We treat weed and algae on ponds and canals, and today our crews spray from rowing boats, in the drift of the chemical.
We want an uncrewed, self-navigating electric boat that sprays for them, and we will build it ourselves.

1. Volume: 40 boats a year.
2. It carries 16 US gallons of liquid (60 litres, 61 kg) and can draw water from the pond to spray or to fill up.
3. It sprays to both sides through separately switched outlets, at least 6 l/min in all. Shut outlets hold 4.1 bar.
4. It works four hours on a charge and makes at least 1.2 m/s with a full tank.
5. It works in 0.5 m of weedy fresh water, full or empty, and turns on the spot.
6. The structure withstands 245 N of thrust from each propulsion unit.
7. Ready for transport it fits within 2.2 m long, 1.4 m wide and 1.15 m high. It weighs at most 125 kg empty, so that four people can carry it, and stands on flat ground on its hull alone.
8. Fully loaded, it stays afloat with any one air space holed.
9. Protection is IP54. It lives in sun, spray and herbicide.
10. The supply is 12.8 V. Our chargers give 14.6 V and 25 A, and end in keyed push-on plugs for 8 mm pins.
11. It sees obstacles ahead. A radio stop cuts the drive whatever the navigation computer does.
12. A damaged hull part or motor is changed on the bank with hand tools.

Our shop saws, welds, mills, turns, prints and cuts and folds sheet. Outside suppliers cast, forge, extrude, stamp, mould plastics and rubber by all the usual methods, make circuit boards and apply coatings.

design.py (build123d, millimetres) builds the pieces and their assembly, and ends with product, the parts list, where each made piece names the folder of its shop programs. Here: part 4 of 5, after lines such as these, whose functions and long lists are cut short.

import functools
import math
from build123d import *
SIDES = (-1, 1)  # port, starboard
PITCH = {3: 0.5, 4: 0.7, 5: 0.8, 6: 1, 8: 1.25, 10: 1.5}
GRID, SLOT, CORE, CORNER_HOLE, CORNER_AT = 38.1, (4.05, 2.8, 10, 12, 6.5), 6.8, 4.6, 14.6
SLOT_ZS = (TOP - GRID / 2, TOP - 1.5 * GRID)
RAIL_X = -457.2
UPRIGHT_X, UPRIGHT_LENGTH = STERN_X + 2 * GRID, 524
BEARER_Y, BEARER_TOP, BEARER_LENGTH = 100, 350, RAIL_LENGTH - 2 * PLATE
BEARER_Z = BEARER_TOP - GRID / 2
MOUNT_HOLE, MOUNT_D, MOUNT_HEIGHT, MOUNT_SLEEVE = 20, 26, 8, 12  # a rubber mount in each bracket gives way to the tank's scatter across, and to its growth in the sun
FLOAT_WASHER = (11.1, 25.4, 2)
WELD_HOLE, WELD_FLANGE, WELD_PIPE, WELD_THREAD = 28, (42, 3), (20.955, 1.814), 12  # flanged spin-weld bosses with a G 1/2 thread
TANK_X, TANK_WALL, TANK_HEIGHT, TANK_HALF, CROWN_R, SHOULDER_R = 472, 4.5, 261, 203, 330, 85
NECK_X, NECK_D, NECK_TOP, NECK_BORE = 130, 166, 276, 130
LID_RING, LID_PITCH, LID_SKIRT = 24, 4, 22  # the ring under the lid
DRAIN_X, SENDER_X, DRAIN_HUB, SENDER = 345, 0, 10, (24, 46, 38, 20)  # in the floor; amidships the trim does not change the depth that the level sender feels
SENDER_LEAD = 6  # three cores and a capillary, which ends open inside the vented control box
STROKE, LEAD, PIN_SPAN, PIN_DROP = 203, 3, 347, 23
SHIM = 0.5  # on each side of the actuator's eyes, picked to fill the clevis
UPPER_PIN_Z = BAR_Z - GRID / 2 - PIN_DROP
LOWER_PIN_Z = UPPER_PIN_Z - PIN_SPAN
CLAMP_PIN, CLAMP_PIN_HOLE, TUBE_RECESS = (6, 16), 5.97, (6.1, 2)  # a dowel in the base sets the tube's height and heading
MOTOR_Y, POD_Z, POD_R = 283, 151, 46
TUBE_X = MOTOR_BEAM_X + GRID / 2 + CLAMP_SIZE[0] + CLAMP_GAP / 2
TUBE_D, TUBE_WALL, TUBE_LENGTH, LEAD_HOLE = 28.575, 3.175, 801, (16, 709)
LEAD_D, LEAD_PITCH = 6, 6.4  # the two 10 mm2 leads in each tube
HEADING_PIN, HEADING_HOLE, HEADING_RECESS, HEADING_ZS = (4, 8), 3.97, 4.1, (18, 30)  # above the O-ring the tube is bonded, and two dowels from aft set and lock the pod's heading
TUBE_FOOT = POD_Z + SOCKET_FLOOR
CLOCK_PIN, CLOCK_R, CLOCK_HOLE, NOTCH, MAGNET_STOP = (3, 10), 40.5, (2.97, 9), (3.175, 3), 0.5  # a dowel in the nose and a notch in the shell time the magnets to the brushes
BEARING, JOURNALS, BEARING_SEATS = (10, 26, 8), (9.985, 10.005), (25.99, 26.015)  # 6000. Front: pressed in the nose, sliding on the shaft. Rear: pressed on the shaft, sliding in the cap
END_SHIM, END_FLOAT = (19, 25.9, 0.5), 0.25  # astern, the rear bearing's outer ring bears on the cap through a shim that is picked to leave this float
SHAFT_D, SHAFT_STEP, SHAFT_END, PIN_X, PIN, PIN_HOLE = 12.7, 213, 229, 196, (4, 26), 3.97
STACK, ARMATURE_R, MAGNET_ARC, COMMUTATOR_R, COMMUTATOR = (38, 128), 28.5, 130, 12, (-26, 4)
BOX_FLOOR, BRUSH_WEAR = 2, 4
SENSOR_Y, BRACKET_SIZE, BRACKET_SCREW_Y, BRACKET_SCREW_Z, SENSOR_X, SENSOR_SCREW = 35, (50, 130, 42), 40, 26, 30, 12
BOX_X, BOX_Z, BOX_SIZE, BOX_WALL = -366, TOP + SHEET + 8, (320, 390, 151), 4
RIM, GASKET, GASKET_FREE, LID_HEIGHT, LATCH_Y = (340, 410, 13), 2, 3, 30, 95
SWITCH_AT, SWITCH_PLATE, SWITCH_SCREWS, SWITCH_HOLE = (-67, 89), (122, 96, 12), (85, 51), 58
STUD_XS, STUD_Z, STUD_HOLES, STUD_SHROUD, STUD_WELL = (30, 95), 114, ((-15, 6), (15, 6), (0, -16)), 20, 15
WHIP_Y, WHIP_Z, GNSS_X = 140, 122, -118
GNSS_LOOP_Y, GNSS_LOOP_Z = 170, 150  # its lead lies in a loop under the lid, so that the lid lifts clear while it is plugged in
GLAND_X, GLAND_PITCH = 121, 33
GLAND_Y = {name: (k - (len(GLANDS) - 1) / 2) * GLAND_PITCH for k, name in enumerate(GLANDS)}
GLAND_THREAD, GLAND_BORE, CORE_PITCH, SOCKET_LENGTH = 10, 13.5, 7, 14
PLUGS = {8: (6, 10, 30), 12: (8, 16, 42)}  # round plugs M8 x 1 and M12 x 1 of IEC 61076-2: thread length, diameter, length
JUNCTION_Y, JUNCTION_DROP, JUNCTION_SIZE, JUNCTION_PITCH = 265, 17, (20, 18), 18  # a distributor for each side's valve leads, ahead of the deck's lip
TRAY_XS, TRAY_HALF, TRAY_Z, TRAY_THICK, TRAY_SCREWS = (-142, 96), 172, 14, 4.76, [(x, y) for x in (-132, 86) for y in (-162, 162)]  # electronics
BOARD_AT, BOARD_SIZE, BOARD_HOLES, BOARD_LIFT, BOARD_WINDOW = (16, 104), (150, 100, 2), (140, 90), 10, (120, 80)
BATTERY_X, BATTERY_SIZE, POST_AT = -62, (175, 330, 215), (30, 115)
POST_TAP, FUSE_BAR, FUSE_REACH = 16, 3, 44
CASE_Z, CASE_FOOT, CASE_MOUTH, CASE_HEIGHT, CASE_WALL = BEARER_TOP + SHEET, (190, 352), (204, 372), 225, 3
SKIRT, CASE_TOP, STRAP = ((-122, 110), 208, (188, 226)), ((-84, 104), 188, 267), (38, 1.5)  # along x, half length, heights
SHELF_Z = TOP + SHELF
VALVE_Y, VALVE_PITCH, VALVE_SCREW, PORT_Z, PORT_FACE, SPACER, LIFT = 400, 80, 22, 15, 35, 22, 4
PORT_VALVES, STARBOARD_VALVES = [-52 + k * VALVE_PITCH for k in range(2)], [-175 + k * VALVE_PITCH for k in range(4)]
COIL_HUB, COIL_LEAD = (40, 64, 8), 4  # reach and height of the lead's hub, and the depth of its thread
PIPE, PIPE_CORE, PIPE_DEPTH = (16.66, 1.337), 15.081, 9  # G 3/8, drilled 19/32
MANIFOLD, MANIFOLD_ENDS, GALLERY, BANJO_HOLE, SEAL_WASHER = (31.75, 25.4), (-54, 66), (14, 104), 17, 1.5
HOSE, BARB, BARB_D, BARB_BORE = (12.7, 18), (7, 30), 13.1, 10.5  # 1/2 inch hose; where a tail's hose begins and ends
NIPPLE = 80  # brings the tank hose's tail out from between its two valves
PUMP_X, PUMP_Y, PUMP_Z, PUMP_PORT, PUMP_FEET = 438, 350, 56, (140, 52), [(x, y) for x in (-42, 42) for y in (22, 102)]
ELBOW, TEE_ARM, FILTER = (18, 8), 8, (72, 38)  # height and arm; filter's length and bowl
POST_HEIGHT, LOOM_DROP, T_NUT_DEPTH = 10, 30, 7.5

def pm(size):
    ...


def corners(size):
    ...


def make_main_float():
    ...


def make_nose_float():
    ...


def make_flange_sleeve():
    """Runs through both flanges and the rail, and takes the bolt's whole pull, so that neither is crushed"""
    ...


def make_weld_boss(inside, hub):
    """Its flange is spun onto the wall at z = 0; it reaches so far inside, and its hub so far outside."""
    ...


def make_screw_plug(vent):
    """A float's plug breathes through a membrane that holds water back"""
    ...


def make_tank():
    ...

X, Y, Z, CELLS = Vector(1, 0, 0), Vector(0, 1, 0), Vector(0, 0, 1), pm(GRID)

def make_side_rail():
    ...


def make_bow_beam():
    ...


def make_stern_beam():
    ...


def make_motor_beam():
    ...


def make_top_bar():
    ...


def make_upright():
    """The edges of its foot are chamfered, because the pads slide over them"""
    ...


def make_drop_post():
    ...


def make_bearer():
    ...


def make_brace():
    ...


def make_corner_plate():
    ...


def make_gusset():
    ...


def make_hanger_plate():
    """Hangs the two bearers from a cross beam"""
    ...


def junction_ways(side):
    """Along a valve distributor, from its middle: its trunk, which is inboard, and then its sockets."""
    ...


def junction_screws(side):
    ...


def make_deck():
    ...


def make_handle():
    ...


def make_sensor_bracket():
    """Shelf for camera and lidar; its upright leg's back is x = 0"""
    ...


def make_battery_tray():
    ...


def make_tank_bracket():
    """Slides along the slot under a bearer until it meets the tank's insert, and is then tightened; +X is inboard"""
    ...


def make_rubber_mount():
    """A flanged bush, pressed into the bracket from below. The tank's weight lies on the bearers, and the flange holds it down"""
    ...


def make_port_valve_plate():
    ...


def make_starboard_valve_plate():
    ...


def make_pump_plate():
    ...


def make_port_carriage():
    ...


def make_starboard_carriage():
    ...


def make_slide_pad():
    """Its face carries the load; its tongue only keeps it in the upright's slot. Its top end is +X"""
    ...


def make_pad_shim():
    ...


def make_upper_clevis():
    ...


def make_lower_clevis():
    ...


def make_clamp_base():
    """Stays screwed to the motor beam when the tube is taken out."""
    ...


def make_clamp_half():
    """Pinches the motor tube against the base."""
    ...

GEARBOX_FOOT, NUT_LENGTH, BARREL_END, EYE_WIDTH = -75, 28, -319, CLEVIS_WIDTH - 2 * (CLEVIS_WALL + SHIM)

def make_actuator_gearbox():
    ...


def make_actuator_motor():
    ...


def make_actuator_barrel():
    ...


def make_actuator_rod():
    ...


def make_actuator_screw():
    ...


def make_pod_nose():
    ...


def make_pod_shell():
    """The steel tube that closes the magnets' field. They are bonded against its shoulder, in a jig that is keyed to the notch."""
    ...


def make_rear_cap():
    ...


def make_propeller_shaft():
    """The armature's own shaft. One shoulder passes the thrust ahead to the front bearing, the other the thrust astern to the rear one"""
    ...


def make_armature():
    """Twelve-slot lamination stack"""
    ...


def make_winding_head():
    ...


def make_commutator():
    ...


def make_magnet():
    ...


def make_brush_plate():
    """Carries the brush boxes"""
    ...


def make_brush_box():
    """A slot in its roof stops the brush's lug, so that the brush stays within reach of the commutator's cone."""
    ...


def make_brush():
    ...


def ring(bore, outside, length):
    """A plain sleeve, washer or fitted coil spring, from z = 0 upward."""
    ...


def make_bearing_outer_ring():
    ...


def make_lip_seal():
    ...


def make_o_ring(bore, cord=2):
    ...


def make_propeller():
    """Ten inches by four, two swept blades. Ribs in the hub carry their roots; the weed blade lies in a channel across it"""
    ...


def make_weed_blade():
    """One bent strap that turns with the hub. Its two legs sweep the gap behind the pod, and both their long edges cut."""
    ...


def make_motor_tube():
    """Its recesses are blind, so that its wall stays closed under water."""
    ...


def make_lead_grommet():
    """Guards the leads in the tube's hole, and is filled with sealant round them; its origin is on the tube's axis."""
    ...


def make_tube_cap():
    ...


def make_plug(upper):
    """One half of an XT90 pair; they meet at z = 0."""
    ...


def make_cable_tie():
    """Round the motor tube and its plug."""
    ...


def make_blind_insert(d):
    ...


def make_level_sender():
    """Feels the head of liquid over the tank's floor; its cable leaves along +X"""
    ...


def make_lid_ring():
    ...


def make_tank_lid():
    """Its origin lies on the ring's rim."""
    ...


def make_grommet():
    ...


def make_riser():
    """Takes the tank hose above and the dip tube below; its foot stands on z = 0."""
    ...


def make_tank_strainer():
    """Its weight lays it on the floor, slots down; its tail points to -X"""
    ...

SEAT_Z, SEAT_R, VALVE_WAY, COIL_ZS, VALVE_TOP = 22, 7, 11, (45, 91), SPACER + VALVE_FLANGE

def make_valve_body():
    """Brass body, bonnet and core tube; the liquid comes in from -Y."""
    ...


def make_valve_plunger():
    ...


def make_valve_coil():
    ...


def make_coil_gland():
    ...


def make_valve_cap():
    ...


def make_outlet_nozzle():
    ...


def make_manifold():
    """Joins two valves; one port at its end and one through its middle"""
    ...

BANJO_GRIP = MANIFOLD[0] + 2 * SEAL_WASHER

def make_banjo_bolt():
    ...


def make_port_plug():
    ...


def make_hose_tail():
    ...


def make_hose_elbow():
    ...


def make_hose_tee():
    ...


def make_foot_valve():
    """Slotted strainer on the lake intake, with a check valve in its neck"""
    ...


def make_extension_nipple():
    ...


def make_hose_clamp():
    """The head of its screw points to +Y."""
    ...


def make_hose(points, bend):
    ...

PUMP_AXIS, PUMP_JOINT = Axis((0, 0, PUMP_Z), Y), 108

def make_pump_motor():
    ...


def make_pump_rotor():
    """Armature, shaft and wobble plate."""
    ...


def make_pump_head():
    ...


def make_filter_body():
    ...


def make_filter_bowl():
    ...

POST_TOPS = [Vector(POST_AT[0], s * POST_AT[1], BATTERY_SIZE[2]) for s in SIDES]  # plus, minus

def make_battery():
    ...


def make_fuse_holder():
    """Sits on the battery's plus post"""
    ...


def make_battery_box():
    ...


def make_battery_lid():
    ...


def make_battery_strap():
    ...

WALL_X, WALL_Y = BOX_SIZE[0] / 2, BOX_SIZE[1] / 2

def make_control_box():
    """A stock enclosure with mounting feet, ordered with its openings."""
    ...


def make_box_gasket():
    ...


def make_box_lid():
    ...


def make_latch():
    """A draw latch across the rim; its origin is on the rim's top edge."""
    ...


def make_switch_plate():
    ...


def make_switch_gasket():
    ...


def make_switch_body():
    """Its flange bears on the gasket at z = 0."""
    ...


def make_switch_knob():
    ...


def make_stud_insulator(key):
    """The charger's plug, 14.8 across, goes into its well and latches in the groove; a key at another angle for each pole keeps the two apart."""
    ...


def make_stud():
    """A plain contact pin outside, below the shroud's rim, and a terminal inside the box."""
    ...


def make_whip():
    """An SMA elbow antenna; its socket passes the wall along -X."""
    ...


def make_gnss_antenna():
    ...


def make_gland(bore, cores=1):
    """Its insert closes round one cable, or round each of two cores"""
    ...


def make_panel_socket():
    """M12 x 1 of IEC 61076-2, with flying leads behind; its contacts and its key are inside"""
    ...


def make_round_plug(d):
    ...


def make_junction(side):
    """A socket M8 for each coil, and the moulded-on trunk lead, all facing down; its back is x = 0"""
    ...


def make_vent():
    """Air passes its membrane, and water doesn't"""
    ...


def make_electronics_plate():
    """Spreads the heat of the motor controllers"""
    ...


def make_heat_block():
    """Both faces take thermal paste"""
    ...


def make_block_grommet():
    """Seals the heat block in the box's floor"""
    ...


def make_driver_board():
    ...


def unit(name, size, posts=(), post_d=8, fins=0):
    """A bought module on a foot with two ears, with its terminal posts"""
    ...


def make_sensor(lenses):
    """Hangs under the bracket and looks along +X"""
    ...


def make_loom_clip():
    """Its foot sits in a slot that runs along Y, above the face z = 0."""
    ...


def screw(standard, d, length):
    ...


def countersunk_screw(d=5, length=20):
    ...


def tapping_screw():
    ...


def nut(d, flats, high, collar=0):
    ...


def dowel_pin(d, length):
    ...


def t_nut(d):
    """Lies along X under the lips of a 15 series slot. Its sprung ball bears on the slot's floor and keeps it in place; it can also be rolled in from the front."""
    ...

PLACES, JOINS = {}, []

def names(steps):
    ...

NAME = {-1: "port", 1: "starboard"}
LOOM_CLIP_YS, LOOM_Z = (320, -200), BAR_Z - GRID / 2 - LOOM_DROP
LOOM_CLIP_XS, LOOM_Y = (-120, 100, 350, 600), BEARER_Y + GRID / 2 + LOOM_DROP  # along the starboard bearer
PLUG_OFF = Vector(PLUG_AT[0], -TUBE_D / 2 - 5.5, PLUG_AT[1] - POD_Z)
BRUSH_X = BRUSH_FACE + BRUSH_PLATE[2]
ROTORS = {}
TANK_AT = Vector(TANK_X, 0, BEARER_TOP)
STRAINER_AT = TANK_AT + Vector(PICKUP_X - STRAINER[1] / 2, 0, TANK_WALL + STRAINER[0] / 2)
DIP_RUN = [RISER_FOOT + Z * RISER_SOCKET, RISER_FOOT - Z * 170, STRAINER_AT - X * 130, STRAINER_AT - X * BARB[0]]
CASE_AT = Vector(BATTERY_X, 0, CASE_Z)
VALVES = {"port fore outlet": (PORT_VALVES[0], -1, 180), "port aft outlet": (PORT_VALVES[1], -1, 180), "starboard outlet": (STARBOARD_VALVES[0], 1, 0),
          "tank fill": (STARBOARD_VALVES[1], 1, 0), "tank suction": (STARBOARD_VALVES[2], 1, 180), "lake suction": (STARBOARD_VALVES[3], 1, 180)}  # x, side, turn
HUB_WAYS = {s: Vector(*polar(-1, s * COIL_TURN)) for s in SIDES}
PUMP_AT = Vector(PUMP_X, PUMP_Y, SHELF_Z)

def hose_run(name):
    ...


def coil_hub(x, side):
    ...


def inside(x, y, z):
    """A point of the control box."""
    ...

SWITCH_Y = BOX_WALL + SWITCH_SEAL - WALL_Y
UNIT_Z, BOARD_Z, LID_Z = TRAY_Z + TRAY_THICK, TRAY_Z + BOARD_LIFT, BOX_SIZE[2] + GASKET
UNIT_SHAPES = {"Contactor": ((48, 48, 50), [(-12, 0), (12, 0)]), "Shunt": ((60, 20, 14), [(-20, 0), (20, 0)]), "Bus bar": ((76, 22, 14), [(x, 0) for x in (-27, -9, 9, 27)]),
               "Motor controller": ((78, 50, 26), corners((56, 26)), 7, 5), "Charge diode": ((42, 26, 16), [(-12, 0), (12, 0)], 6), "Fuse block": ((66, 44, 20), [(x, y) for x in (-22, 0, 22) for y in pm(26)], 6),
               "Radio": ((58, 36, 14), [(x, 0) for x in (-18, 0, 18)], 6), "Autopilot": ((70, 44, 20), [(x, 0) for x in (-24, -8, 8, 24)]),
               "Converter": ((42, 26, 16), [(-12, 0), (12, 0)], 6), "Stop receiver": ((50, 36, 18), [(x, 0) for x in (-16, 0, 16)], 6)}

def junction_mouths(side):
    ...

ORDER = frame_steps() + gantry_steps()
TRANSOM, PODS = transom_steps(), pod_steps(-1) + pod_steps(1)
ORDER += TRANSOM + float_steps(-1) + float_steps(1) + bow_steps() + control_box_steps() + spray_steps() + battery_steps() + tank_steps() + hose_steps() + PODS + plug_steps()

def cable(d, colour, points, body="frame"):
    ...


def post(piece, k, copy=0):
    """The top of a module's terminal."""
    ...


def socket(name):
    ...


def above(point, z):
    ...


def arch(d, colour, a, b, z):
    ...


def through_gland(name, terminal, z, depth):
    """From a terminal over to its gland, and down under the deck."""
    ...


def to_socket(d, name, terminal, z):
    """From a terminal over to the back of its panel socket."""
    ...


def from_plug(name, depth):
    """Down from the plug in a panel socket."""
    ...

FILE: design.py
def drive_wiring():
    """Each lead of the drive current lies close beside its return, from the battery to the motor controllers."""
    live, switched = (inside(SWITCH_AT[0] + x, SWITCH_Y + 54, SWITCH_AT[1]) for x in (19, -19))
    plus, minus = (CASE_AT + Z * (CASE_WALL + 7) + top for top in POST_TOPS)
    drop, depth = BATTERY_X + SKIRT[0][0] + 11, 440
    notch = lambda y: [(drop, plus.Y + y, depth), (drop, plus.Y + y, plus.Z)]
    feed, back = (inside(GLAND_X, GLAND_Y[name], 0) for name in ("plus", "minus"))
    wires = [cable(9, "red", [live + X * 5 - Y * 5, inside(0, -142, 92), above(feed, 96), (feed.X, feed.Y, depth), *notch(-6), plus - X * FUSE_REACH - Y * 6]),
             cable(9, "red", [switched + Y * 4.5, post("Contactor", 0) + Z * 4.5]),
             cable(9, "black", [post("Shunt", 1), above(post("Shunt", 1), 96), above(back, 96), (back.X, back.Y, depth), *notch(6), plus + Vector(-85, 6, 0), plus + Vector(-5, 45, 0), minus - Y * 7 - Z * 4]),
             cable(9, "black", [post("Shunt", 0) + Z * 4.5, post("Bus bar", 1) + Z * 4.5])]
    for k in range(2):
        wires += [arch(6, "red", post("Contactor", 1), post("Motor controller", 2, k), 100 + 7 * k), arch(6, "black", post("Bus bar", 2 + k), post("Motor controller", 3, k), 86 + 7 * k)]
    return wires, live, switched


def box_wiring():
    wires, live, switched = drive_wiring()
    plus, minus = (inside(x, 28 - WALL_Y, STUD_Z) for x in STUD_XS)
    pilot, fuse, stop = ([post(piece, k) for k in range(count)] for piece, count in (("Autopilot", 4), ("Fuse block", 6), ("Stop receiver", 3)))
    coil = post("Contactor", 0) + Vector(12, 16, -POST_HEIGHT)
    loop = [inside(x, GNSS_LOOP_Y, GNSS_LOOP_Z) for x in (pilot[1].X - BOX_X, GNSS_X)]
    wires += [cable(5, "red", [plus, plus + Y * 48, above(post("Charge diode", 1), STUD_Z), post("Charge diode", 1)]), arch(5, "red", post("Charge diode", 0), fuse[3], 68),
              cable(5, "red", [live, above(fuse[2], SWITCH_AT[1]), fuse[2]]), cable(5, "black", [minus, minus + Y * 80, above(post("Bus bar", 0), STUD_Z), post("Bus bar", 0)]),
              arch(4.5, "red", post("Contactor", 1), fuse[4], 105), arch(4.5, "red", fuse[5], socket("supply"), 76), arch(4.5, "black", post("Bus bar", 0), socket("supply") + X * 7, 76),
              cable(3, "red", [switched, above(fuse[0], SWITCH_AT[1]), fuse[0]]), arch(3, "red", fuse[1], socket("logic"), 90), arch(3, "black", socket("logic") + X * 4, post("Converter", 1), 70),
              arch(3, "black", socket("logic") + X * 6, stop[0], 78), arch(3, "black", socket("contactor"), stop[2], 66), arch(3, "black", stop[1], coil, 124),
              arch(3, "black", post("Converter", 0), pilot[0], 75), arch(3, "black", pilot[3], socket("autopilot") + X * 5, 84), arch(3, "black", pilot[1], post("Radio", 0), 65),
              arch(2.5, "black", pilot[3], post("Shunt", 0) + Vector(20, 0, -POST_HEIGHT), 64),
              cable(3, "black", [pilot[1], above(pilot[1], GNSS_LOOP_Z), *loop, inside(GNSS_X, 0, GNSS_LOOP_Z), inside(GNSS_X, 0, LID_Z + LID_HEIGHT - BOX_WALL - 10)])]
    for k, s in enumerate(SIDES):
        wires += [arch(2.5, "black", pilot[2], post("Motor controller", 0, k) + Vector(0, 13, -POST_HEIGHT), 72),
                  cable(2.5, "black", [post("Radio", k + 1), above(post("Radio", k + 1), 140), inside(WALL_X - 50, s * WHIP_Y, WHIP_Z + 10), inside(WALL_X - BOX_WALL - 6, s * WHIP_Y, WHIP_Z)])]
    for name, s in (("camera", -1), ("lidar", 1)):
        eye = Vector(RAIL_X - GRID - 8, s * SENSOR_Y, SLOT_ZS[1] - BRACKET_SCREW_Z - 17)
        wires += [to_socket(5, name, post("Radio", 2) if s < 0 else pilot[3], 135), cable(5, "black", [*from_plug(name, eye.Z), eye + X * 120, eye])]
    return wires


def valve_wiring():
    """Each coil has a lead of its own to its distributor; the farthest takes the inmost socket."""
    wires, low = [], 452
    for s in SIDES:
        name, out, xs = f"{NAME[s]} valves", HUB_WAYS[s], PORT_VALVES if s < 0 else STARBOARD_VALVES
        trunk, *mouths = junction_mouths(s)
        wires += [to_socket(6, name, socket(name), 116 if s < 0 else 90), cable(6, "black", [*from_plug(name, low), (trunk.X, trunk.Y, low), trunk - Z * (JUNCTION_SIZE[1] / 2)])]
        for k, (x, mouth) in enumerate(zip(xs, reversed(mouths))):
            hub, lane = coil_hub(x, s), Vector(xs[0] - (75 if s < 0 else 10), s * (322 - 5 * k), 618)
            rise = [mouth - Z * PLUGS[8][2], (mouth.X, mouth.Y, low), (-197, mouth.Y, low), (-197, s * (290 - 5 * k), 590)]
            wires.append(cable(COIL_LEAD, "black", [*rise, *([lane] if lane.X < hub.X - 30 else []), hub + out * 36 + Vector(0, -s * 14, 18), hub + out * 20, hub - out * COIL_HUB[2]]))
    return wires


def loom():
    """Through the clips on the starboard bearer, up between tank and float and under the brace, and across beneath the top bar."""
    lanes = [(LOOM_Y + y, BEARER_Z + z) for y, z in ((6.7, 0), (-6.7, 0), (-3, -10.5), (0, 10), (3, -10.5))]  # port motor, starboard motor, lift, pump, level
    aft = lambda k: [(645 + 25 * k, *lanes[k]), (695 + 25 * k, 190, 335), (745 + 22 * k, 250, 428), (835 + 12 * k, 372 - 8 * k, 548), (915 + 14 * k, 380 - 10 * k, 615 - 8 * k), (975, 375 - 14 * k, 700 - 6 * k)]
    across = [(UPRIGHT_X, 372, LOOM_Z), (UPRIGHT_X, LOOM_CLIP_YS[0] - 50, LOOM_Z), (972, 170, 730), (966, -40, 752), (UPRIGHT_X, LOOM_CLIP_YS[1] + 55, LOOM_Z), (UPRIGHT_X, LOOM_CLIP_YS[1] - 60, LOOM_Z), (UPRIGHT_X - 5, -365, 725)]
    ends = {-1: [*across, (UPRIGHT_X + 5, -365, 668), (UPRIGHT_X + 35, -340, 662)], 1: [(UPRIGHT_X - 5, 290, 715), (UPRIGHT_X, 235, 662), (UPRIGHT_X + 35, 225, 655)]}
    wires = [cable(22, "black", [(UPRIGHT_X, LOOM_CLIP_YS[0] + 25, LOOM_Z), *across[1:]])]  # the loom's sleeve
    for k, s in enumerate(SIDES):
        gland, origin = inside(GLAND_X, GLAND_Y[f"{NAME[s]} motor"], -45), Vector(TUBE_X, s * MOTOR_Y, POD_Z)
        wires.append(cable(13, "black", [gland, (gland.X, gland.Y, 410 + 20 * s), (gland.X + 20 * s - 20, BEARER_Y + 10, 390), (gland.X + 20 * s - 20, *lanes[k]), *aft(k), *ends[s]]))  # two cores in a thin braid
        for n, colour in zip(SIDES, ("red", "black")):
            plug, end = origin + PLUG_OFF + X * (5 * n), Vector(ends[s][-1]) + Z * (-3 * n)
            hole = Vector(origin.X + LEAD_PITCH / 2 * n, origin.Y, TUBE_FOOT + LEAD_HOLE[1])
            brush = [(BRUSH_X + BOX_FLOOR + 11, 0, 28), (-LEAD_PITCH / 2, 0, 28)] if n < 0 else [(BRUSH_X + BOX_FLOOR + 11, 0, -28), (-4, -19, -22), (-2, -21, 14), (LEAD_PITCH / 2, 0, 34)]
            wires += [arch(6, colour, post("Motor controller", int(n > 0), k), gland + Y * (CORE_PITCH / 2 * n), 78),
                      {"d": 6, "finish": f"{colour} rubber", "through": [["frame", list(end), [1, 0.15, -0.15]], ["transom", list(plug - Z * 34), [0.1, 0, 1]]]},
                      cable(LEAD_D, colour, [*[origin + Vector(p) for p in brush], hole - Z * 60, hole + Y * 5, hole - Y * 32, plug + Z * 20], "transom")]
    wires += [to_socket(5, "lift", socket("lift"), 110), to_socket(3, "lift", socket("position"), 85), to_socket(6, "pump", socket("pump"), 120)]
    wires.append(cable(6, "black", [*from_plug("lift", 420), (-300, LOOM_Y, 395), (-300, *lanes[2]), *aft(2), (UPRIGHT_X, 200, UPPER_PIN_Z - 56), (UPRIGHT_X, 70, UPPER_PIN_Z - 56)]))
    sender = TANK_AT + Vector(SENDER_X, SENDER[3], -DRAIN_HUB - SENDER[2])
    wires.append(cable(SENDER_LEAD, "black", [*through_gland("level", socket("level"), 70, 400), (-170, *lanes[4]), (380, *lanes[4]), (430, LOOM_Y, sender.Z), sender + Y * 70, sender]))
    lead = PUMP_AT + Vector(26, 0, PUMP_Z - 14)
    rise = [(140, *lanes[3]), (180, 195, 343), (172, 287, 462), (172, 290, 558), (220, 292, 574), (300, 292, 535), (lead.X, 300, 535), lead - Y * 30, lead]
    return wires + [cable(7, "black", [*from_plug("pump", 420), (-200, LOOM_Y, 392), (-200, *lanes[3]), *rise])]


# ---------------------------------------------------------------- the product

ACTUATOR = "linear actuator 12 V 8 A, 2000 N at 10 mm/s, 203 stroke, with gearbox, self-locking lead screw, limit switches and potentiometer"
WOUND_ROTOR = "armature of a 12 V 600 W trolling motor, wound on its stainless 3/8 propeller shaft, with commutator, skimmed and balanced"
BRUSH_SET = "brush holder with sprung carbon brush 10 x 10, 60 A"
VALVE = "pilot-operated solenoid valve G3/8 with hung diaphragm, 0 to 0.7 MPa, Kv 2, normally shut, FKM seat, 12 V 11 W"
PUMP = "diaphragm pump 8.3 l/min with 12 V 8 A motor and 4.1 bar pressure switch"
ISOLATOR = "sealed rotary battery switch 300 A with detent"
RECEPTACLE = "single-pole panel receptacle with 8 mm pin for a push-on latching plug, 120 A, with panel seal"
CODINGS = {"A": "A-coded, 8 poles, 2 A", "B": "B-coded, 5 poles, 4 A", "L": "L-coded, 5 poles, 16 A", "T": "T-coded, 4 poles, 12 A each"}


def copies(piece, shape):
    return [spot * shape for spot in PLACES[piece]]


def made(folder, material, finish, **more):
    return {"folder": folder, "material": material, "finish": finish, **more}


def bought(what, finish=None, material=None, grams=None, **more):
    return {key: value for key, value in {"bought": what, "finish": finish, "material": material, "grams": grams, **more}.items() if value}


def thread(male, d, pitch, start, end):
    return {"male": male, "d": d, "pitch": pitch, "from": list(start), "to": list(end)}


def pipe(male, mouth, inward, more=0):
    return thread(male, *PIPE, mouth, Vector(mouth) + inward * (PIPE_DEPTH + more))


def panel_socket(coding):
    threads = [thread(True, 16, 1.5, Z * 0, Z * -GLAND_THREAD), thread(False, 12, 1, Z * SOCKET_LENGTH, Z * (SOCKET_LENGTH - PLUGS[12][0] - 1))]
    return bought(f"M12 panel connector, {CODINGS[coding]}, for a 16 hole, IP67", "chrome", "brass", 20, threads=threads)


def round_plug(d, poles):
    return bought(f"M{d} cable connector, {poles}, IP67", "black plastic", "TPU", threads=[thread(True, d, 1, Z * 0, Z * -PLUGS[d][0])])


def distributor(side):
    (deep, high), ways = JUNCTION_SIZE, junction_ways(side)[1:]
    threads = [thread(False, 8, 1, (-deep / 2, y, -high / 2), (-deep / 2, y, PLUGS[8][0] + 1 - high / 2)) for y in ways] + [thread(False, 4, PITCH[4], Y * y, Y * y - X * 10) for y in junction_screws(side)]
    return bought(f"passive connector junction box, {len(ways)} sockets M8 and a trunk lead, 4 A, IP67", "black plastic", "PBT-GF30", threads=threads)


MALE_GLAND = [thread(True, 20, 1.5, Z * 0, Z * -GLAND_THREAD)]
MALE_PIPE, MALE_HALF_INCH = [pipe(True, (0, 0, 0), -Z)], [thread(True, *WELD_PIPE, Z * 0, Z * -WELD_THREAD)]
SENSOR_THREADS = [thread(False, 3, PITCH[3], (SENSOR_X, y, 0), (SENSOR_X, y, -7)) for y in pm(2 * SENSOR_SCREW)]
SPINNING = ROTORS[-1] + ROTORS[1]
FILLING = {"lake suction": LIFT, "tank fill": LIFT}
SPRAYING = {"tank suction": LIFT, "port fore outlet": LIFT, "port aft outlet": LIFT, "starboard outlet": LIFT}
PICKUP = list(STRAINER_AT + X * 10)

if __name__ == "__main__":
    assembly = Compound(children=[
        *copies("Nose float", make_nose_float()),  # Nose float
        *copies("Main float", make_main_float()),  # Main float
        *copies("Flange sleeve", make_flange_sleeve()),  # Flange sleeve
        *copies("Float boss", make_weld_boss(WELD_THREAD, WELD_FLANGE[1])),  # Float boss
        *copies("Float plug", make_screw_plug(True)),  # Float plug
        *copies("Side rail", make_side_rail()),  # Side rail
        *copies("Bow beam", make_bow_beam()),  # Bow beam
        *copies("Stern beam", make_stern_beam()),  # Stern beam
        *copies("Motor beam", make_motor_beam()),  # Motor beam
        *copies("Top bar", make_top_bar()),  # Top bar
        *copies("Upright", make_upright()),  # Upright
        *copies("Drop post", make_drop_post()),  # Drop post
        *copies("Bearer", make_bearer()),  # Bearer
        *copies("Brace", make_brace()),  # Brace
        *copies("Port carriage", make_port_carriage()),  # Port carriage
        *copies("Starboard carriage", make_starboard_carriage()),  # Starboard carriage
        *copies("Upper clevis", make_upper_clevis()),  # Upper clevis
        *copies("Lower clevis", make_lower_clevis()),  # Lower clevis
        *copies("Corner plate", make_corner_plate()),  # Corner plate
        *copies("Gusset", make_gusset()),  # Gusset
        *copies("Hanger plate", make_hanger_plate()),  # Hanger plate
        *copies("Deck", make_deck()),  # Deck
        *copies("Sensor bracket", make_sensor_bracket()),  # Sensor bracket

        *copies("Battery tray", make_battery_tray()),  # Battery tray
        *copies("Tank bracket", make_tank_bracket()),  # Tank bracket
        *copies("Rubber mount", make_rubber_mount()),  # Rubber mount
        *copies("Mount sleeve", ring(8.4, MOUNT_SLEEVE, MOUNT_HEIGHT)),  # Mount sleeve
        *copies("Port valve plate", make_port_valve_plate()),  # Port valve plate
        *copies("Starboard valve plate", make_starboard_valve_plate()),  # Starboard valve plate
        *copies("Pump plate", make_pump_plate()),  # Pump plate
        *copies("Switch plate", make_switch_plate()),  # Switch plate
        *copies("Electronics plate", make_electronics_plate()),  # Electronics plate
        *copies("Heat block", make_heat_block()),  # Heat block
        *copies("Block grommet", make_block_grommet()),  # Block grommet
        *copies("Driver board", make_driver_board()),  # Driver board
        *copies("Slide pad", make_slide_pad()),  # Slide pad
        *copies("Pad shim", make_pad_shim()),  # Pad shim
        *copies("Clamp base", make_clamp_base()),  # Clamp base
        *copies("Clamp half", make_clamp_half()),  # Clamp half
        *copies("Bow handle", make_handle()),  # Bow handle
        *copies("Loom clip", make_loom_clip()),  # Loom clip
        *copies("Shim", ring(6.1, 12, SHIM)),  # Shim
        *copies("Actuator gearbox", make_actuator_gearbox()),  # Actuator gearbox
        *copies("Actuator motor", make_actuator_motor()),  # Actuator motor
        *copies("Actuator barrel", make_actuator_barrel()),  # Actuator barrel
        *copies("Actuator rod", make_actuator_rod()),  # Actuator rod
        *copies("Actuator screw", make_actuator_screw()),  # Actuator screw
        *copies("Pod nose", make_pod_nose()),  # Pod nose
        *copies("Pod shell", make_pod_shell()),  # Pod shell
        *copies("Rear cap", make_rear_cap()),  # Rear cap
        *copies("Propeller shaft", make_propeller_shaft()),  # Propeller shaft
        *copies("Brush plate", make_brush_plate()),  # Brush plate
        *copies("Propeller", make_propeller()),  # Propeller
        *copies("Weed blade", make_weed_blade()),  # Weed blade
        *copies("Tapping screw", tapping_screw()),  # Tapping screw
        *copies("Motor tube", make_motor_tube()),  # Motor tube
        *copies("Armature", make_armature()),  # Armature
        *copies("Winding head", make_winding_head()),  # Winding head
        *copies("Commutator", make_commutator()),  # Commutator
        *copies("Magnet", make_magnet()),  # Magnet
        *copies("Brush box", make_brush_box()),  # Brush box
        *copies("Brush", make_brush()),  # Brush
        *copies("Brush spring", ring(6, 7.4, 8)),  # Brush spring
        *copies("Bearing outer ring", make_bearing_outer_ring()),  # Bearing outer ring
        *copies("Bearing inner ring", ring(BEARING[0], 15.1, BEARING[2])),  # Bearing inner ring
        *copies("End shim", ring(*END_SHIM)),  # End shim
        *copies("Lip seal", make_lip_seal()),  # Lip seal
        *copies("O-ring", make_o_ring(81)),  # O-ring
        *copies("Tube O-ring", make_o_ring(28)),  # Tube O-ring
        *copies("Drive pin", ring(0, *PIN)),  # Drive pin
        *copies("Through-bolt", screw("ISO4762", 6, 180)),  # Through-bolt
        *copies("Sealing washer M6", ring(6.4, 11, 1)),  # Sealing washer M6
        *copies("Lead grommet", make_lead_grommet()),  # Lead grommet
        *copies("Tube cap", make_tube_cap()),  # Tube cap
        *copies("Motor plug", make_plug(True)),  # Motor plug
        *copies("Motor socket", make_plug(False)),  # Motor socket
        *copies("Cable tie", make_cable_tie()),  # Cable tie
        *copies("Tank", make_tank()),  # Tank
        *copies("Lid ring", make_lid_ring()),  # Lid ring
        *copies("Tank lid", make_tank_lid()),  # Tank lid
        *copies("Drain boss", make_weld_boss(TANK_WALL, DRAIN_HUB)),  # Drain boss
        *copies("Drain plug", make_screw_plug(False)),  # Drain plug
        *copies("Level sender", make_level_sender()),  # Level sender
        *copies("Blind insert M5", make_blind_insert(5)),  # Blind insert M5
        *copies("Blind insert M8", make_blind_insert(8)),  # Blind insert M8
        *copies("Tank grommet", make_grommet()),  # Tank grommet
        *copies("Riser", make_riser()),  # Riser
        *copies("Dip tube", make_hose(DIP_RUN, 110)),  # Dip tube
        *copies("Tank strainer", make_tank_strainer()),  # Tank strainer
        *copies("Valve body", make_valve_body()),  # Valve body
        *copies("Valve plunger", make_valve_plunger()),  # Valve plunger
        *copies("Valve spring", ring(4.6, 5.8, 15 + LIFT)),  # Valve spring
        *copies("Valve coil", make_valve_coil()),  # Valve coil
        *copies("Coil gland", make_coil_gland()),  # Coil gland
        *copies("Valve cap", make_valve_cap()),  # Valve cap
        *copies("Valve spacer", ring(4.3, 8, SPACER)),  # Valve spacer
        *copies("Outlet nozzle", make_outlet_nozzle()),  # Outlet nozzle
        *copies("Manifold", make_manifold()),  # Manifold
        *copies("Banjo bolt", make_banjo_bolt()),  # Banjo bolt
        *copies("Banjo washer", ring(17, 23, SEAL_WASHER)),  # Banjo washer
        *copies("Port plug", make_port_plug()),  # Port plug
        *copies("Hose tail", make_hose_tail()),  # Hose tail
        *copies("Extension nipple", make_extension_nipple()),  # Extension nipple
        *copies("Hose elbow", make_hose_elbow()),  # Hose elbow
        *copies("Hose tee", make_hose_tee()),  # Hose tee
        *copies("Foot valve", make_foot_valve()),  # Foot valve
        *copies("Hose clamp", make_hose_clamp()),  # Hose clamp
        *copies("Pressure hose", make_hose(*hose_run("Pressure hose"))),  # Pressure hose
        *copies("Starboard hose", make_hose(*hose_run("Starboard hose"))),  # Starboard hose
        *copies("Cross hose", make_hose(*hose_run("Cross hose"))),  # Cross hose
        *copies("Tank hose", make_hose(*hose_run("Tank hose"))),  # Tank hose
        *copies("Suction hose", make_hose(*hose_run("Suction hose"))),  # Suction hose
        *copies("Intake hose", make_hose(*hose_run("Intake hose"))),  # Intake hose
        *copies("Pump motor", make_pump_motor()),  # Pump motor
        *copies("Pump rotor", make_pump_rotor()),  # Pump rotor
        *copies("Pump head", make_pump_head()),  # Pump head
        *copies("Filter body", make_filter_body()),  # Filter body
        *copies("Filter bowl", make_filter_bowl()),  # Filter bowl
        *copies("Battery", make_battery()),  # Battery
        *copies("Battery box", make_battery_box()),  # Battery box
        *copies("Battery lid", make_battery_lid()),  # Battery lid
        *copies("Battery strap", make_battery_strap()),  # Battery strap
        *copies("Control box", make_control_box()),  # Control box
        *copies("Box lid", make_box_lid()),  # Box lid
        *copies("Lid gasket", make_box_gasket()),  # Lid gasket
        *copies("Latch", make_latch()),  # Latch
        *copies("Switch gasket", make_switch_gasket()),  # Switch gasket
        *copies("Switch body", make_switch_body()),  # Switch body
        *copies("Switch knob", make_switch_knob()),  # Switch knob
        *copies("Red insulator", make_stud_insulator(90)),  # Red insulator
        *copies("Red stud", make_stud()),  # Red stud
        *copies("Black insulator", make_stud_insulator(270)),  # Black insulator
        *copies("Black stud", make_stud()),  # Black stud
        *copies("Whip antenna", make_whip()),  # Whip antenna
        *copies("Antenna nut", nut(6.35, 8, 2)),  # Antenna nut
        *copies("GNSS antenna", make_gnss_antenna()),  # GNSS antenna
        *copies("Vent", make_vent()),  # Vent
        *copies("A-coded socket", make_panel_socket()),  # A-coded socket
        *copies("B-coded socket", make_panel_socket()),  # B-coded socket
        *copies("L-coded socket", make_panel_socket()),  # L-coded socket
        *copies("T-coded socket", make_panel_socket()),  # T-coded socket
        *copies("A-coded plug", make_round_plug(12)),  # A-coded plug
        *copies("B-coded plug", make_round_plug(12)),  # B-coded plug
        *copies("L-coded plug", make_round_plug(12)),  # L-coded plug
        *copies("T-coded plug", make_round_plug(12)),  # T-coded plug
        *copies("Coil plug", make_round_plug(8)),  # Coil plug
        *copies("Port distributor", make_junction(-1)),  # Port distributor
        *copies("Starboard distributor", make_junction(1)),  # Starboard distributor
        *copies("Gland M20", make_gland(9)),  # Gland M20
        *copies("Twin gland M20", make_gland(LEAD_D, 2)),  # Twin gland M20
        *copies("Split gland M20", make_gland(SENDER_LEAD)),  # Split gland M20
        *copies("Gland nut M12", nut(12, 17, 5)),  # Gland nut M12
        *copies("Gland nut M16", nut(16, 21, 5)),  # Gland nut M16
        *copies("Gland nut M20", nut(20, 25, 5)),  # Gland nut M20
        *copies("Fuse holder", make_fuse_holder()),  # Fuse holder
        *copies("Fuse block", unit("Fuse block", *UNIT_SHAPES["Fuse block"])),  # Fuse block
        *copies("Charge diode", unit("Charge diode", *UNIT_SHAPES["Charge diode"])),  # Charge diode
        *copies("Shunt", unit("Shunt", *UNIT_SHAPES["Shunt"])),  # Shunt
        *copies("Stop receiver", unit("Stop receiver", *UNIT_SHAPES["Stop receiver"])),  # Stop receiver
        *copies("Bus bar", unit("Bus bar", *UNIT_SHAPES["Bus bar"])),  # Bus bar
        *copies("Contactor", unit("Contactor", *UNIT_SHAPES["Contactor"])),  # Contactor
        *copies("Motor controller", unit("Motor controller", *UNIT_SHAPES["Motor controller"])),  # Motor controller
        *copies("Autopilot", unit("Autopilot", *UNIT_SHAPES["Autopilot"])),  # Autopilot
        *copies("Radio", unit("Radio", *UNIT_SHAPES["Radio"])),  # Radio
        *copies("Converter", unit("Converter", *UNIT_SHAPES["Converter"])),  # Converter
        *copies("Camera", make_sensor([(0, 24)])),  # Camera
        *copies("Lidar", make_sensor([(-10, 16), (10, 16)])),  # Lidar
        *copies("Standoff", ring(3, 4.2, BOARD_LIFT)),  # Standoff
        *copies("T-nut M8", t_nut(8)),  # T-nut M8
        *copies("T-nut M6", t_nut(6)),  # T-nut M6
        *copies("Screw M8x12", screw("ISO7380", 8, 12)),  # Screw M8x12
        *copies("Screw M8x16", screw("ISO7380", 8, 16)),  # Screw M8x16
        *copies("Screw M8x20", screw("ISO7380", 8, 20)),  # Screw M8x20
        *copies("Screw M8x25", screw("ISO7380", 8, 25)),  # Screw M8x25
        *copies("Screw M5x12", screw("ISO7380", 5, 12)),  # Screw M5x12
        *copies("Screw M5x16", screw("ISO7380", 5, 16)),  # Screw M5x16
        *copies("Countersunk screw M5x20", countersunk_screw()),  # Countersunk screw M5x20
        *copies("Screw M5x30", screw("ISO7380", 5, 30)),  # Screw M5x30
        *copies("Screw M4x16", screw("ISO7380", 4, 16)),  # Screw M4x16
        *copies("Screw M4x10", screw("ISO7380", 4, 10)),  # Screw M4x10
        *copies("Screw M3x8", screw("ISO7380", 3, 8)),  # Screw M3x8
        *copies("Black screw M8x16", screw("ISO7380", 8, 16)),  # Black screw M8x16
        *copies("Cap screw M8x30", screw("ISO4762", 8, 30)),  # Cap screw M8x30
        *copies("Cap screw M8x45", screw("ISO4762", 8, 45)),  # Cap screw M8x45
        *copies("Dowel 6x16", dowel_pin(*CLAMP_PIN)),  # Dowel 6x16
        *copies("Dowel 4x8", dowel_pin(*HEADING_PIN)),  # Dowel 4x8
        *copies("Dowel 3x10", dowel_pin(*CLOCK_PIN)),  # Dowel 3x10
        *copies("Cap screw M6x20", screw("ISO4762", 6, 20)),  # Cap screw M6x20
        *copies("Cap screw M6x40", screw("ISO4762", 6, 40)),  # Cap screw M6x40
        *copies("Cap screw M4x8", screw("ISO4762", 4, 8)),  # Cap screw M4x8
        *copies("Cap screw M4x12", screw("ISO4762", 4, 12)),  # Cap screw M4x12
        *copies("Cap screw M4x35", screw("ISO4762", 4, 35)),  # Cap screw M4x35
        *copies("Cap screw M3x8", screw("ISO4762", 3, 8)),  # Cap screw M3x8
        *copies("Bolt M10x120", screw("ISO4017", 10, 120)),  # Bolt M10x120
        *copies("Washer M10", ring(*FLOAT_WASHER)),  # Washer M10
        *copies("Washer M8", ring(8.4, 16, 1.6)),  # Washer M8
        *copies("Wide washer M8", ring(8.4, 24, 2)),  # Wide washer M8
        *copies("Lock nut M10", nut(10, 16, 8.4, 3)),  # Lock nut M10
        *copies("Lock nut M8", nut(8, 13, 6.8, 2.4)),  # Lock nut M8
        *copies("Lock nut M6", nut(6, 10, 5.2, 1.8)),  # Lock nut M6
        *copies("Lock nut M5", nut(5, 8, 4.7, 1.5)),  # Lock nut M5
        *copies("Lock nut M4", nut(4, 7, 3.2, 1.8)),  # Lock nut M4
    ])

    product = {
        "name": "Autonomous spraying catamaran",
        "yearly": 40,
        "balances": True,
        "pieces": {
            "Nose float": made("nose_float", "HDPE", "#2b2b2d plastic"),
            "Main float": made("main_float", "HDPE", "#2b2b2d plastic"),
            "Flange sleeve": made("flange_sleeve", "aluminium 6061-T6", "aluminium"),
            "Float boss": bought("flanged spin-weld boss G1/2, flush", "#2b2b2d plastic", "HDPE", threads=[thread(False, *WELD_PIPE, Z * WELD_FLANGE[1], Z * -WELD_THREAD)]),
            "Float plug": bought("screwed vent and drain plug G1/2 with membrane and seal", "light grey plastic", "PP", threads=MALE_HALF_INCH),
            "Side rail": made("side_rail", "aluminium 6063-T6", "black anodised"),
            "Bow beam": made("bow_beam", "aluminium 6063-T6", "black anodised"),
            "Stern beam": made("stern_beam", "aluminium 6063-T6", "black anodised"),
            "Motor beam": made("motor_beam", "aluminium 6063-T6", "black anodised"),
            "Top bar": made("top_bar", "aluminium 6063-T6", "black anodised"),
            "Upright": made("upright", "aluminium 6063-T6", "black anodised"),
            "Drop post": made("drop_post", "aluminium 6063-T6", "black anodised"),
            "Bearer": made("bearer", "aluminium 6063-T6", "black anodised"),
            "Brace": made("brace", "aluminium 6063-T6", "black anodised"),
            "Port carriage": made("port_carriage", "aluminium 6063-T6", "black anodised"),
            "Starboard carriage": made("starboard_carriage", "aluminium 6063-T6", "black anodised"),
            "Upper clevis": made("upper_clevis", "aluminium 6063-T6", "black anodised"),
            "Lower clevis": made("lower_clevis", "aluminium 6063-T6", "black anodised"),
            "Corner plate": made("corner_plate", "aluminium 5052-H32", "#3a3a3c paint"),
            "Gusset": made("gusset", "aluminium 5052-H32", "#3a3a3c paint"),
            "Hanger plate": made("hanger_plate", "aluminium 5052-H32", "#3a3a3c paint"),
            "Deck": made("deck", "aluminium 5052-H32", "#3a3a3c paint"),
            "Sensor bracket": made("sensor_bracket", "aluminium 5052-H32", "#3a3a3c paint"),
            "Battery tray": made("battery_tray", "aluminium 5052-H32", "#3a3a3c paint"),
            "Tank bracket": made("tank_bracket", "aluminium 5052-H32", "#3a3a3c paint"),
            "Rubber mount": bought("flanged anti-vibration bush 12 x 20 x 8, flange 26, EPDM 50 Shore A", "black rubber", "rubber EPDM"),
            "Mount sleeve": bought("spacer 12 x 8.4 x 8", "stainless steel", "stainless steel"),
            "Port valve plate": made("port_valve_plate", "aluminium 5052-H32", "#3a3a3c paint"),
            "Starboard valve plate": made("starboard_valve_plate", "aluminium 5052-H32", "#3a3a3c paint"),
            "Pump plate": made("pump_plate", "aluminium 5052-H32", "#3a3a3c paint"),
            "Switch plate": made("switch_plate", "aluminium 5052-H32", "black paint"),
            "Electronics plate": made("electronics_plate", "aluminium 5052-H32", "aluminium"),
            "Heat block": made("heat_block", "aluminium 6061-T6", "aluminium"),
            "Block grommet": bought("grommet 76 x 82 for a 4 wall, EPDM", "black rubber", "rubber EPDM"),
            "Driver board": made("driver_board", "FR4", "green plastic"),
            "Slide pad": made("slide_pad", "acetal (POM)", "black plastic"),
            "Pad shim": made("pad_shim", "aluminium 5052-H32", "aluminium"),
            "Clamp base": made("clamp_base", "aluminium 6061-T6", "black anodised"),
            "Clamp half": made("clamp_half", "aluminium 6061-T6", "black anodised"),
            "Bow handle": bought("T-slot pull handle, 94 centres", "black plastic", "PA6"),
            "Loom clip": bought("releasable T-slot cable clip 28", "black plastic", "PA6"),
            "Shim": bought("shim washer DIN 988 6 x 12 x 0.5", "stainless steel", "stainless steel"),
            "Actuator gearbox": bought(ACTUATOR, "black paint", "aluminium", 380),
            "Actuator motor": bought(ACTUATOR, "zinc steel", "steel", 560),
            "Actuator barrel": bought(ACTUATOR, "aluminium", "aluminium", 300),
            "Actuator rod": bought(ACTUATOR, "stainless steel", "stainless steel", 280),
            "Actuator screw": bought(ACTUATOR, "steel", "steel", 200),
            "Pod nose": made("pod_nose", "aluminium A356", "black paint"),
            "Pod shell": made("pod_shell", "mild steel S235", "black paint"),
            "Rear cap": made("rear_cap", "aluminium 6061-T6", "black paint"),
            "Propeller shaft": bought(WOUND_ROTOR, "stainless steel", "stainless steel 316", threads=[thread(True, 8, PITCH[8], X * SHAFT_END, X * SHAFT_STEP)]),
            "Brush plate": made("brush_plate", "phenolic laminate", "#9a7b2e plastic"),
            "Propeller": bought("moulded trolling-motor propeller 10 x 4 for a 3/8 shaft with drive pin, its hub notched for a weed blade", "#2b2b2d plastic", "PA6-GF30"),
            "Weed blade": made("weed_blade", "stainless steel 420", "stainless steel"),
            "Tapping screw": bought("TAPPING 4.2x13", "stainless steel"),
            "Motor tube": made("motor_tube", "aluminium 6061-T6", "black anodised"),
            "Armature": bought(WOUND_ROTOR, "steel", "steel", 1600),
            "Winding head": bought(WOUND_ROTOR, "copper", "copper", 150),
            "Commutator": bought(WOUND_ROTOR, "copper", "copper", 80),
            "Magnet": bought("ferrite arc magnet 78 x 94, stator of a 12 V 600 W motor", "dark grey plastic", "ferrite", 345),
            "Brush box": bought(BRUSH_SET, "brass", "brass"),
            "Brush": bought(BRUSH_SET, "dark grey plastic", "carbon", 5),
            "Brush spring": bought(BRUSH_SET, "stainless steel", "stainless steel", 1),
            "Bearing outer ring": bought("BEARING 6000"),
            "Bearing inner ring": bought("BEARING 6000"),
            "End shim": bought("shim washer DIN 988 19 x 26 x 0.5, picked from 0.2 to 1", "steel", "steel"),
            "Lip seal": bought("shaft lip seal 9.525 x 19.05 x 5 NBR", "black rubber", "rubber NBR"),
            "O-ring": bought("ORING 81x2", "black rubber", "rubber NBR"),
            "Tube O-ring": bought("ORING 28x2", "black rubber", "rubber NBR"),
            "Drive pin": bought("ISO2338 4x26", "stainless steel"),
            "Through-bolt": bought("through-bolt M6 x 180 with socket head", "stainless steel", "stainless steel", threads=[thread(True, 6, PITCH[6], Z * -156, Z * -180)]),
            "Sealing washer M6": bought("bonded sealing washer M6", "stainless steel", "stainless steel"),
            "Lead grommet": bought("two-lead grommet for a 16 hole, EPDM", "black rubber", "rubber EPDM"),
            "Tube cap": bought("vinyl end cap 28.6 x 78", "black rubber", "rubber"),
            "Motor plug": bought("XT90 two-pole connector pair, 90 A", "light grey plastic", "PA6", 8),
            "Motor socket": bought("XT90 two-pole connector pair, 90 A", "dark grey plastic", "PA6", 8),
            "Cable tie": bought("cable tie 4.8", "black plastic", "PA6", flexible=True),
            "Tank": made("tank", "HDPE", "#f1f1ee plastic"),
            "Lid ring": bought("spin-weld threaded neck ring 166", "black plastic", "HDPE", 90, threads=[thread(True, NECK_D, LID_PITCH, Z * LID_RING, Z * 0)]),
            "Tank lid": bought("vented screw lid 166 with baffled 6 mm breather", "black plastic", "PP", threads=[thread(False, NECK_D, LID_PITCH, Z * 0, Z * -LID_SKIRT)]),
            "Drain boss": bought("flanged spin-weld boss G1/2 with outer hub", "#f1f1ee plastic", "HDPE", threads=[thread(False, *WELD_PIPE, Z * DRAIN_HUB, Z * -TANK_WALL)]),
            "Drain plug": bought("screwed drain plug G1/2 with FKM seal", "black plastic", "PP", threads=MALE_HALF_INCH),
            "Level sender": bought("hydrostatic level sensor G1/2, 0 to 50 mbar gauge, vented through a capillary in its cable, flush diaphragm, 5 V, IP68", "stainless steel", "stainless steel", 110, threads=MALE_HALF_INCH),
            "Blind insert M5": bought("blind insert M5 for rotational moulding", "blackened steel", "brass", threads=[thread(False, 5, 0.8, Z * 0, Z * -9)]),
            "Blind insert M8": bought("blind insert M8 for rotational moulding", "brass", "brass", threads=[thread(False, 8, 1.25, Z * 0, Z * -15)]),
            "Tank grommet": bought("tank grommet 25 x 32 EPDM", "grey rubber", "rubber EPDM"),
            "Riser": made("riser", "PVC", "#62666c plastic"),
            "Dip tube": bought("braided PVC hose 12.7 x 18, 10 bar", "#d9d9d4 rubber", "rubber", flexible=True, tube=HOSE[1]),
            "Tank strainer": bought("weighted slotted suction strainer, 0.3 slots (50 mesh), 12.7 tail", "stainless steel", "stainless steel"),
            "Valve body": bought(VALVE, "brass", "brass", 520, threads=[pipe(False, (0, s * PORT_FACE, PORT_Z), Y * -s, 4) for s in SIDES]),
            "Valve plunger": bought(VALVE, "stainless steel", "stainless steel", 25),
            "Valve spring": bought(VALVE, "stainless steel", "stainless steel", 1),
            "Valve coil": bought(VALVE, "#7fb89c plastic", "epoxy", 290, threads=[thread(False, 16, 1.5, (-COIL_HUB[0], 0, COIL_HUB[1]), (COIL_HUB[2] - COIL_HUB[0], 0, COIL_HUB[1]))]),
            "Coil gland": bought("flat cable gland M16 x 1.5 for a cable of 4", "stainless steel", "stainless steel", threads=[thread(True, 16, 1.5, Z * 0, Z * (1 - COIL_HUB[2]))]),
            "Valve cap": bought(VALVE, "#e0454f plastic", "PA6"),
            "Valve spacer": bought("spacer 8 x 4.3 x 22", "aluminium", "aluminium"),
            "Outlet nozzle": bought("solid stream nozzle G3/8, 2 mm", "#e8503c plastic", "PP", threads=MALE_PIPE),
            "Manifold": made("manifold", "brass C360", "black paint"),
            "Banjo bolt": bought("banjo bolt G3/8 x 44", "stainless steel", "stainless steel", threads=[pipe(True, Z * -BANJO_GRIP, -Z)]),
            "Banjo washer": bought("bonded sealing washer G3/8", "stainless steel", "stainless steel"),
            "Port plug": bought("screw plug G3/8, 10 bar", "black plastic", "PP", threads=[pipe(True, Z * 0, -Z, -1)]),
            "Hose tail": bought("hose tail G3/8 x 12.7, 10 bar", "white plastic", "PA6", threads=MALE_PIPE),
            "Extension nipple": bought("extension nipple G3/8 x 80, male and female", "brass", "brass", threads=[*MALE_PIPE, pipe(False, Z * NIPPLE, -Z, 3)]),
            "Hose elbow": bought("hose elbow G3/8 x 12.7, 10 bar", "grey plastic", "PP", threads=MALE_PIPE),
            "Hose tee": bought("hose tee 12.7, 10 bar", "white plastic", "PA6"),
            "Foot valve": bought("foot valve with slotted strainer, 0.3 slots (50 mesh), 12.7 tail", "black plastic", "PP"),
            "Hose clamp": bought("worm drive hose clip 12-20", "stainless steel", "stainless steel"),
            "Pressure hose": bought("braided PVC hose 12.7 x 18, 10 bar", "#d9d9d4 rubber", "rubber", flexible=True, tube=HOSE[1]),
            "Starboard hose": bought("braided PVC hose 12.7 x 18, 10 bar", "#d9d9d4 rubber", "rubber", flexible=True, tube=HOSE[1]),
            "Cross hose": bought("braided PVC hose 12.7 x 18, 10 bar", "#d9d9d4 rubber", "rubber", flexible=True, tube=HOSE[1]),
            "Tank hose": bought("braided PVC hose 12.7 x 18, 10 bar", "#d9d9d4 rubber", "rubber", flexible=True, tube=HOSE[1]),
            "Suction hose": bought("braided PVC hose 12.7 x 18, 10 bar", "#d9d9d4 rubber", "rubber", flexible=True, tube=HOSE[1]),
            "Intake hose": bought("braided PVC hose 12.7 x 18, 10 bar", "#d9d9d4 rubber", "rubber", flexible=True, tube=HOSE[1]),
            "Pump motor": bought(PUMP, "black paint", "steel", 1400),
            "Pump rotor": bought(PUMP, "steel", "steel", 750),
            "Pump head": bought(PUMP, "#d4512b plastic", "PP", 550, threads=[pipe(False, (s * PUMP_PORT[1], PUMP_PORT[0], PUMP_Z), X * -s, 3) for s in SIDES]),
            "Filter body": bought("inlet strainer G3/8, 50 mesh", "black plastic", "PP", threads=[pipe(True, X * 0, -X), pipe(False, X * FILTER[0], -X, 3)]),
            "Filter bowl": bought("inlet strainer G3/8, 50 mesh", "clear", "PC"),
            "Battery": bought("LiFePO4 battery 12.8 V 100 Ah with 150 A protection and thermistor", "dark grey plastic", "ABS", 11000, threads=[thread(False, 8, PITCH[8], top, top - Z * POST_TAP) for top in POST_TOPS]),
            "Battery box": bought("group 27 battery box", "#2e2f33 plastic", "PP"),
            "Battery lid": bought("lid of a group 27 battery box", "#3b3c41 plastic", "PP", 650),
            "Battery strap": bought("webbing strap 38 with buckle", "black fabric", "webbing", 60, flexible=True),
            "Control box": bought("NEMA 4X polycarbonate enclosure 320 x 390 x 180", "#e8e8e6 plastic", "PC", threads=[thread(False, 5, 0.8, (*p, TRAY_Z), (*p, BOX_WALL)) for p in TRAY_SCREWS]),
            "Box lid": bought("lid of the NEMA 4X enclosure", "#e8e8e6 plastic", "PC"),
            "Lid gasket": bought("foam gasket of the enclosure lid", "grey foam", "foam"),
            "Latch": bought("draw latch clip", "stainless steel", "stainless steel", 25),
            "Switch gasket": bought("flange gasket of the battery switch, EPDM 1.5", "black rubber", "rubber EPDM"),
            "Switch body": bought(ISOLATOR, "black plastic", "PC", 180, threads=[thread(False, 5, 0.8, (*p, 0), (*p, -10)) for p in corners(SWITCH_SCREWS)]),
            "Switch knob": bought(ISOLATOR, "black plastic", "PC"),
            "Red insulator": bought(f"{RECEPTACLE}, red", "#e03a3e plastic", "PA6"),
            "Red stud": bought(f"{RECEPTACLE}, red", "brass", "brass"),
            "Black insulator": bought(f"{RECEPTACLE}, black", "black plastic", "PA6"),
            "Black stud": bought(f"{RECEPTACLE}, black", "brass", "brass"),
            "Whip antenna": bought("2.4 GHz whip antenna with sealed SMA bulkhead socket", "black plastic", "ABS", 15, threads=[thread(True, 6.35, 0.706, X * -BOX_WALL, X * (-BOX_WALL - 6))]),
            "Antenna nut": bought("SMA nut 1/4-36", "brass", "brass", threads=[thread(False, 6.35, 0.706, Z * 0, Z * 2)]),
            "GNSS antenna": bought("RTK GNSS receiver with compass, sealed stud mount, 5 V", "black plastic", "ASA", 90, threads=[thread(True, 12, 1.5, Z * 0, Z * (-BOX_WALL - 10))]),
            "Vent": bought("pressure-equalising high-airflow membrane vent M12 x 1.5, 4 l/min at 70 mbar, IP68", "light grey plastic", "PA6", threads=[thread(True, 12, 1.5, Z * 0, Z * -GLAND_THREAD)]),
            "A-coded socket": panel_socket("A"),
            "B-coded socket": panel_socket("B"),
            "L-coded socket": panel_socket("L"),
            "T-coded socket": panel_socket("T"),
            "A-coded plug": round_plug(12, CODINGS["A"]),
            "B-coded plug": round_plug(12, CODINGS["B"]),
            "L-coded plug": round_plug(12, CODINGS["L"]),
            "T-coded plug": round_plug(12, CODINGS["T"]),
            "Coil plug": round_plug(8, "3 poles, 4 A"),
            "Port distributor": distributor(-1),
            "Starboard distributor": distributor(1),
            "Gland M20": bought("cable gland M20 x 1.5 for cables of 8 to 13.5, long thread, IP68", "black plastic", "PA6", threads=MALE_GLAND),
            "Twin gland M20": bought("cable gland M20 x 1.5 with slit insert for two cores of 6, long thread, IP68", "black plastic", "PA6", threads=MALE_GLAND),
            "Split gland M20": bought("cable gland M20 x 1.5 with slit insert for a ready-made cable of 6, clear bore 13.5, long thread, IP68", "black plastic", "PA6", threads=MALE_GLAND),
            "Gland nut M12": bought("gland lock nut M12 x 1.5", "black plastic", "PA6", threads=[thread(False, 12, 1.5, Z * 0, Z * 5)]),
            "Gland nut M16": bought("gland lock nut M16 x 1.5", "black plastic", "PA6", threads=[thread(False, 16, 1.5, Z * 0, Z * 5)]),
            "Gland nut M20": bought("gland lock nut M20 x 1.5", "black plastic", "PA6", threads=[thread(False, 20, 1.5, Z * 0, Z * 5)]),
            "Fuse holder": bought("battery terminal fuse holder with 150 A MRBF fuse", "black plastic", "PA6", 90),
            "Fuse block": bought("block of three separate blade fuses: 3 A, 30 A, 25 A", "black plastic", "PA6", 70),
            "Charge diode": bought("ideal diode module 12 V 40 A", "aluminium", "aluminium", 40),
            "Shunt": bought("current shunt 200 A with amplifier, 5 V", "brass", "brass", 90),
            "Stop receiver": bought("radio emergency stop receiver 915 MHz, 12 V 1 W, two force-guided contacts in series that open on stop or lost link", "yellow plastic", "ABS", 60),
            "Bus bar": bought("negative bus bar 150 A, four studs", "black plastic", "PA6", 110),
            "Contactor": bought("sealed contactor 200 A, coil 12 V 4 W with suppressor", "black plastic", "PA6", 350),
            "Motor controller": bought("reversing speed controller 12 V 60 A with fuse and current limit", "aluminium", "aluminium", 190),
            "Autopilot": bought("autopilot with inertial sensors, 5 V 2.5 W", "#e07020 plastic", "ABS", 75),
            "Radio": bought("2.4 GHz telemetry and video radio, 5 V 4 W", "black paint", "aluminium", 60),
            "Converter": bought("DC converter 12 V to 5 V 5 A with fuse", "black plastic", "ABS", 40),
            "Camera": bought("waterproof camera 5 V 2 W", "black plastic", "ABS", 70, threads=SENSOR_THREADS),
            "Lidar": bought("waterproof scanning lidar 40 m, upright fan of 40 degrees, 5 V 1.5 W", "black plastic", "ABS", 60, threads=SENSOR_THREADS),
            "Standoff": bought("STANDOFF M3x10"),
            "T-nut M8": bought("roll-in T-nut M8 with spring ball, 15 series", "stainless steel", "stainless steel", threads=[thread(False, 8, PITCH[8], Z * 0, Z * -T_NUT_DEPTH)]),
            "T-nut M6": bought("roll-in T-nut M6 with spring ball, 15 series", "stainless steel", "stainless steel", threads=[thread(False, 6, PITCH[6], Z * 0, Z * -T_NUT_DEPTH)]),
            "Screw M8x12": bought("ISO7380 M8x12", "stainless steel"),
            "Screw M8x16": bought("ISO7380 M8x16", "stainless steel"),
            "Screw M8x20": bought("ISO7380 M8x20", "stainless steel"),
            "Screw M8x25": bought("ISO7380 M8x25", "stainless steel"),
            "Screw M5x12": bought("ISO7380 M5x12", "stainless steel"),
            "Screw M5x16": bought("ISO7380 M5x16", "stainless steel"),
            "Countersunk screw M5x20": bought("ISO10642 M5x20", "stainless steel"),
            "Screw M5x30": bought("ISO7380 M5x30", "stainless steel"),
            "Screw M4x16": bought("ISO7380 M4x16", "stainless steel"),
            "Screw M4x10": bought("ISO7380 M4x10", "stainless steel"),
            "Screw M3x8": bought("ISO7380 M3x8", "stainless steel"),
            "Black screw M8x16": bought("ISO7380 M8x16", "black stainless steel"),
            "Cap screw M8x30": bought("ISO4762 M8x30", "stainless steel"),
            "Cap screw M8x45": bought("ISO4762 M8x45", "stainless steel"),
            "Dowel 6x16": bought("ISO2338 6x16", "stainless steel"),
            "Dowel 4x8": bought("ISO2338 4x8", "stainless steel"),
            "Dowel 3x10": bought("ISO2338 3x10", "stainless steel"),
            "Cap screw M6x20": bought("ISO4762 M6x20", "stainless steel"),
            "Cap screw M6x40": bought("ISO4762 M6x40", "stainless steel"),
            "Cap screw M4x8": bought("ISO4762 M4x8", "stainless steel"),
            "Cap screw M4x12": bought("ISO4762 M4x12", "stainless steel"),
            "Cap screw M4x35": bought("ISO4762 M4x35", "stainless steel"),
            "Cap screw M3x8": bought("ISO4762 M3x8", "stainless steel"),
            "Bolt M10x120": bought("ISO4017 M10x120", "stainless steel"),
            "Washer M10": bought("wide flat washer for M10 and 3/8 inch, 11.1 x 25.4 x 2", "black stainless steel", "stainless steel"),
            "Washer M8": bought("ISO7089 M8", "stainless steel"),

            "Wide washer M8": bought("large washer ISO 7093 for M8, 8.4 x 24 x 2", "stainless steel", "stainless steel"),
            "Lock nut M10": bought("ISO7040 M10", "stainless steel"),
            "Lock nut M8": bought("ISO7040 M8", "stainless steel"),
            "Lock nut M6": bought("ISO7040 M6", "stainless steel"),
            "Lock nut M5": bought("ISO7040 M5", "stainless steel"),
            "Lock nut M4": bought("ISO10511 M4", "stainless steel"),
        },
        "bodies": {"frame": ["Bow beam-1"], "transom": [name for name in names(TRANSOM + PODS) if name not in SPINNING] + ["Actuator rod-1"], "lift screw": ["Actuator screw-1"],
                   **{f"{NAME[s]} rotor": ROTORS[s] for s in SIDES}, "pump rotor": ["Pump rotor-1"], "switch knob": ["Switch knob-1"],
                   **{f"{name} plunger": [f"Valve plunger-{k + 1}"] for k, name in enumerate(VALVES)}},
        "joins": JOINS,
        "joints": [
            {"name": "lift", "type": "slide", "on": "frame", "moves": "transom", "at": [UPRIGHT_X, 0, LOWER_PIN_Z], "axis": [0, 0, -1], "range": [0, STROKE]},  # lowered as the tank empties and the stern rises
            {"name": "lift screw", "type": "hinge", "on": "frame", "moves": "lift screw", "at": [UPRIGHT_X, 0, UPPER_PIN_Z + GEARBOX_FOOT], "axis": [0, 0, 1]},
            *[{"name": f"{NAME[s]} propeller", "type": "hinge", "on": "transom", "moves": f"{NAME[s]} rotor", "at": [TUBE_X + STACK[1], s * MOTOR_Y, POD_Z], "axis": [1, 0, 0]} for s in SIDES],
            {"name": "pump", "type": "hinge", "on": "frame", "moves": "pump rotor", "at": [PUMP_X, PUMP_Y + PUMP_JOINT / 2, SHELF_Z + PUMP_Z], "axis": [0, 1, 0]},
            *[{"name": name, "type": "slide", "on": "frame", "moves": f"{name} plunger", "at": [x, s * VALVE_Y, SHELF_Z + COIL_ZS[0]], "axis": [0, 0, 1], "range": [0, LIFT]} for name, (x, s, _) in VALVES.items()],
            {"name": "main switch", "type": "hinge", "on": "frame", "moves": "switch knob", "at": list(inside(SWITCH_AT[0], -WALL_Y, SWITCH_AT[1])), "axis": [0, -1, 0], "range": [0, 90], "holds_by": ["Switch knob-1", "Switch body-1"]},  # detent and stops are inside it
        ],
        "stops": [{"joint": "lift", "at": 0, "between": ["Actuator rod-1", "Actuator gearbox-1"]}, {"joint": "lift", "at": STROKE, "between": ["Actuator rod-1", "Actuator barrel-1"]},  # its limit switches stop it just before
                  *[{"joint": name, "at": end, "between": [f"Valve plunger-{k + 1}", f"Valve body-{k + 1}"]} for k, name in enumerate(VALVES) for end in (0, LIFT)]],
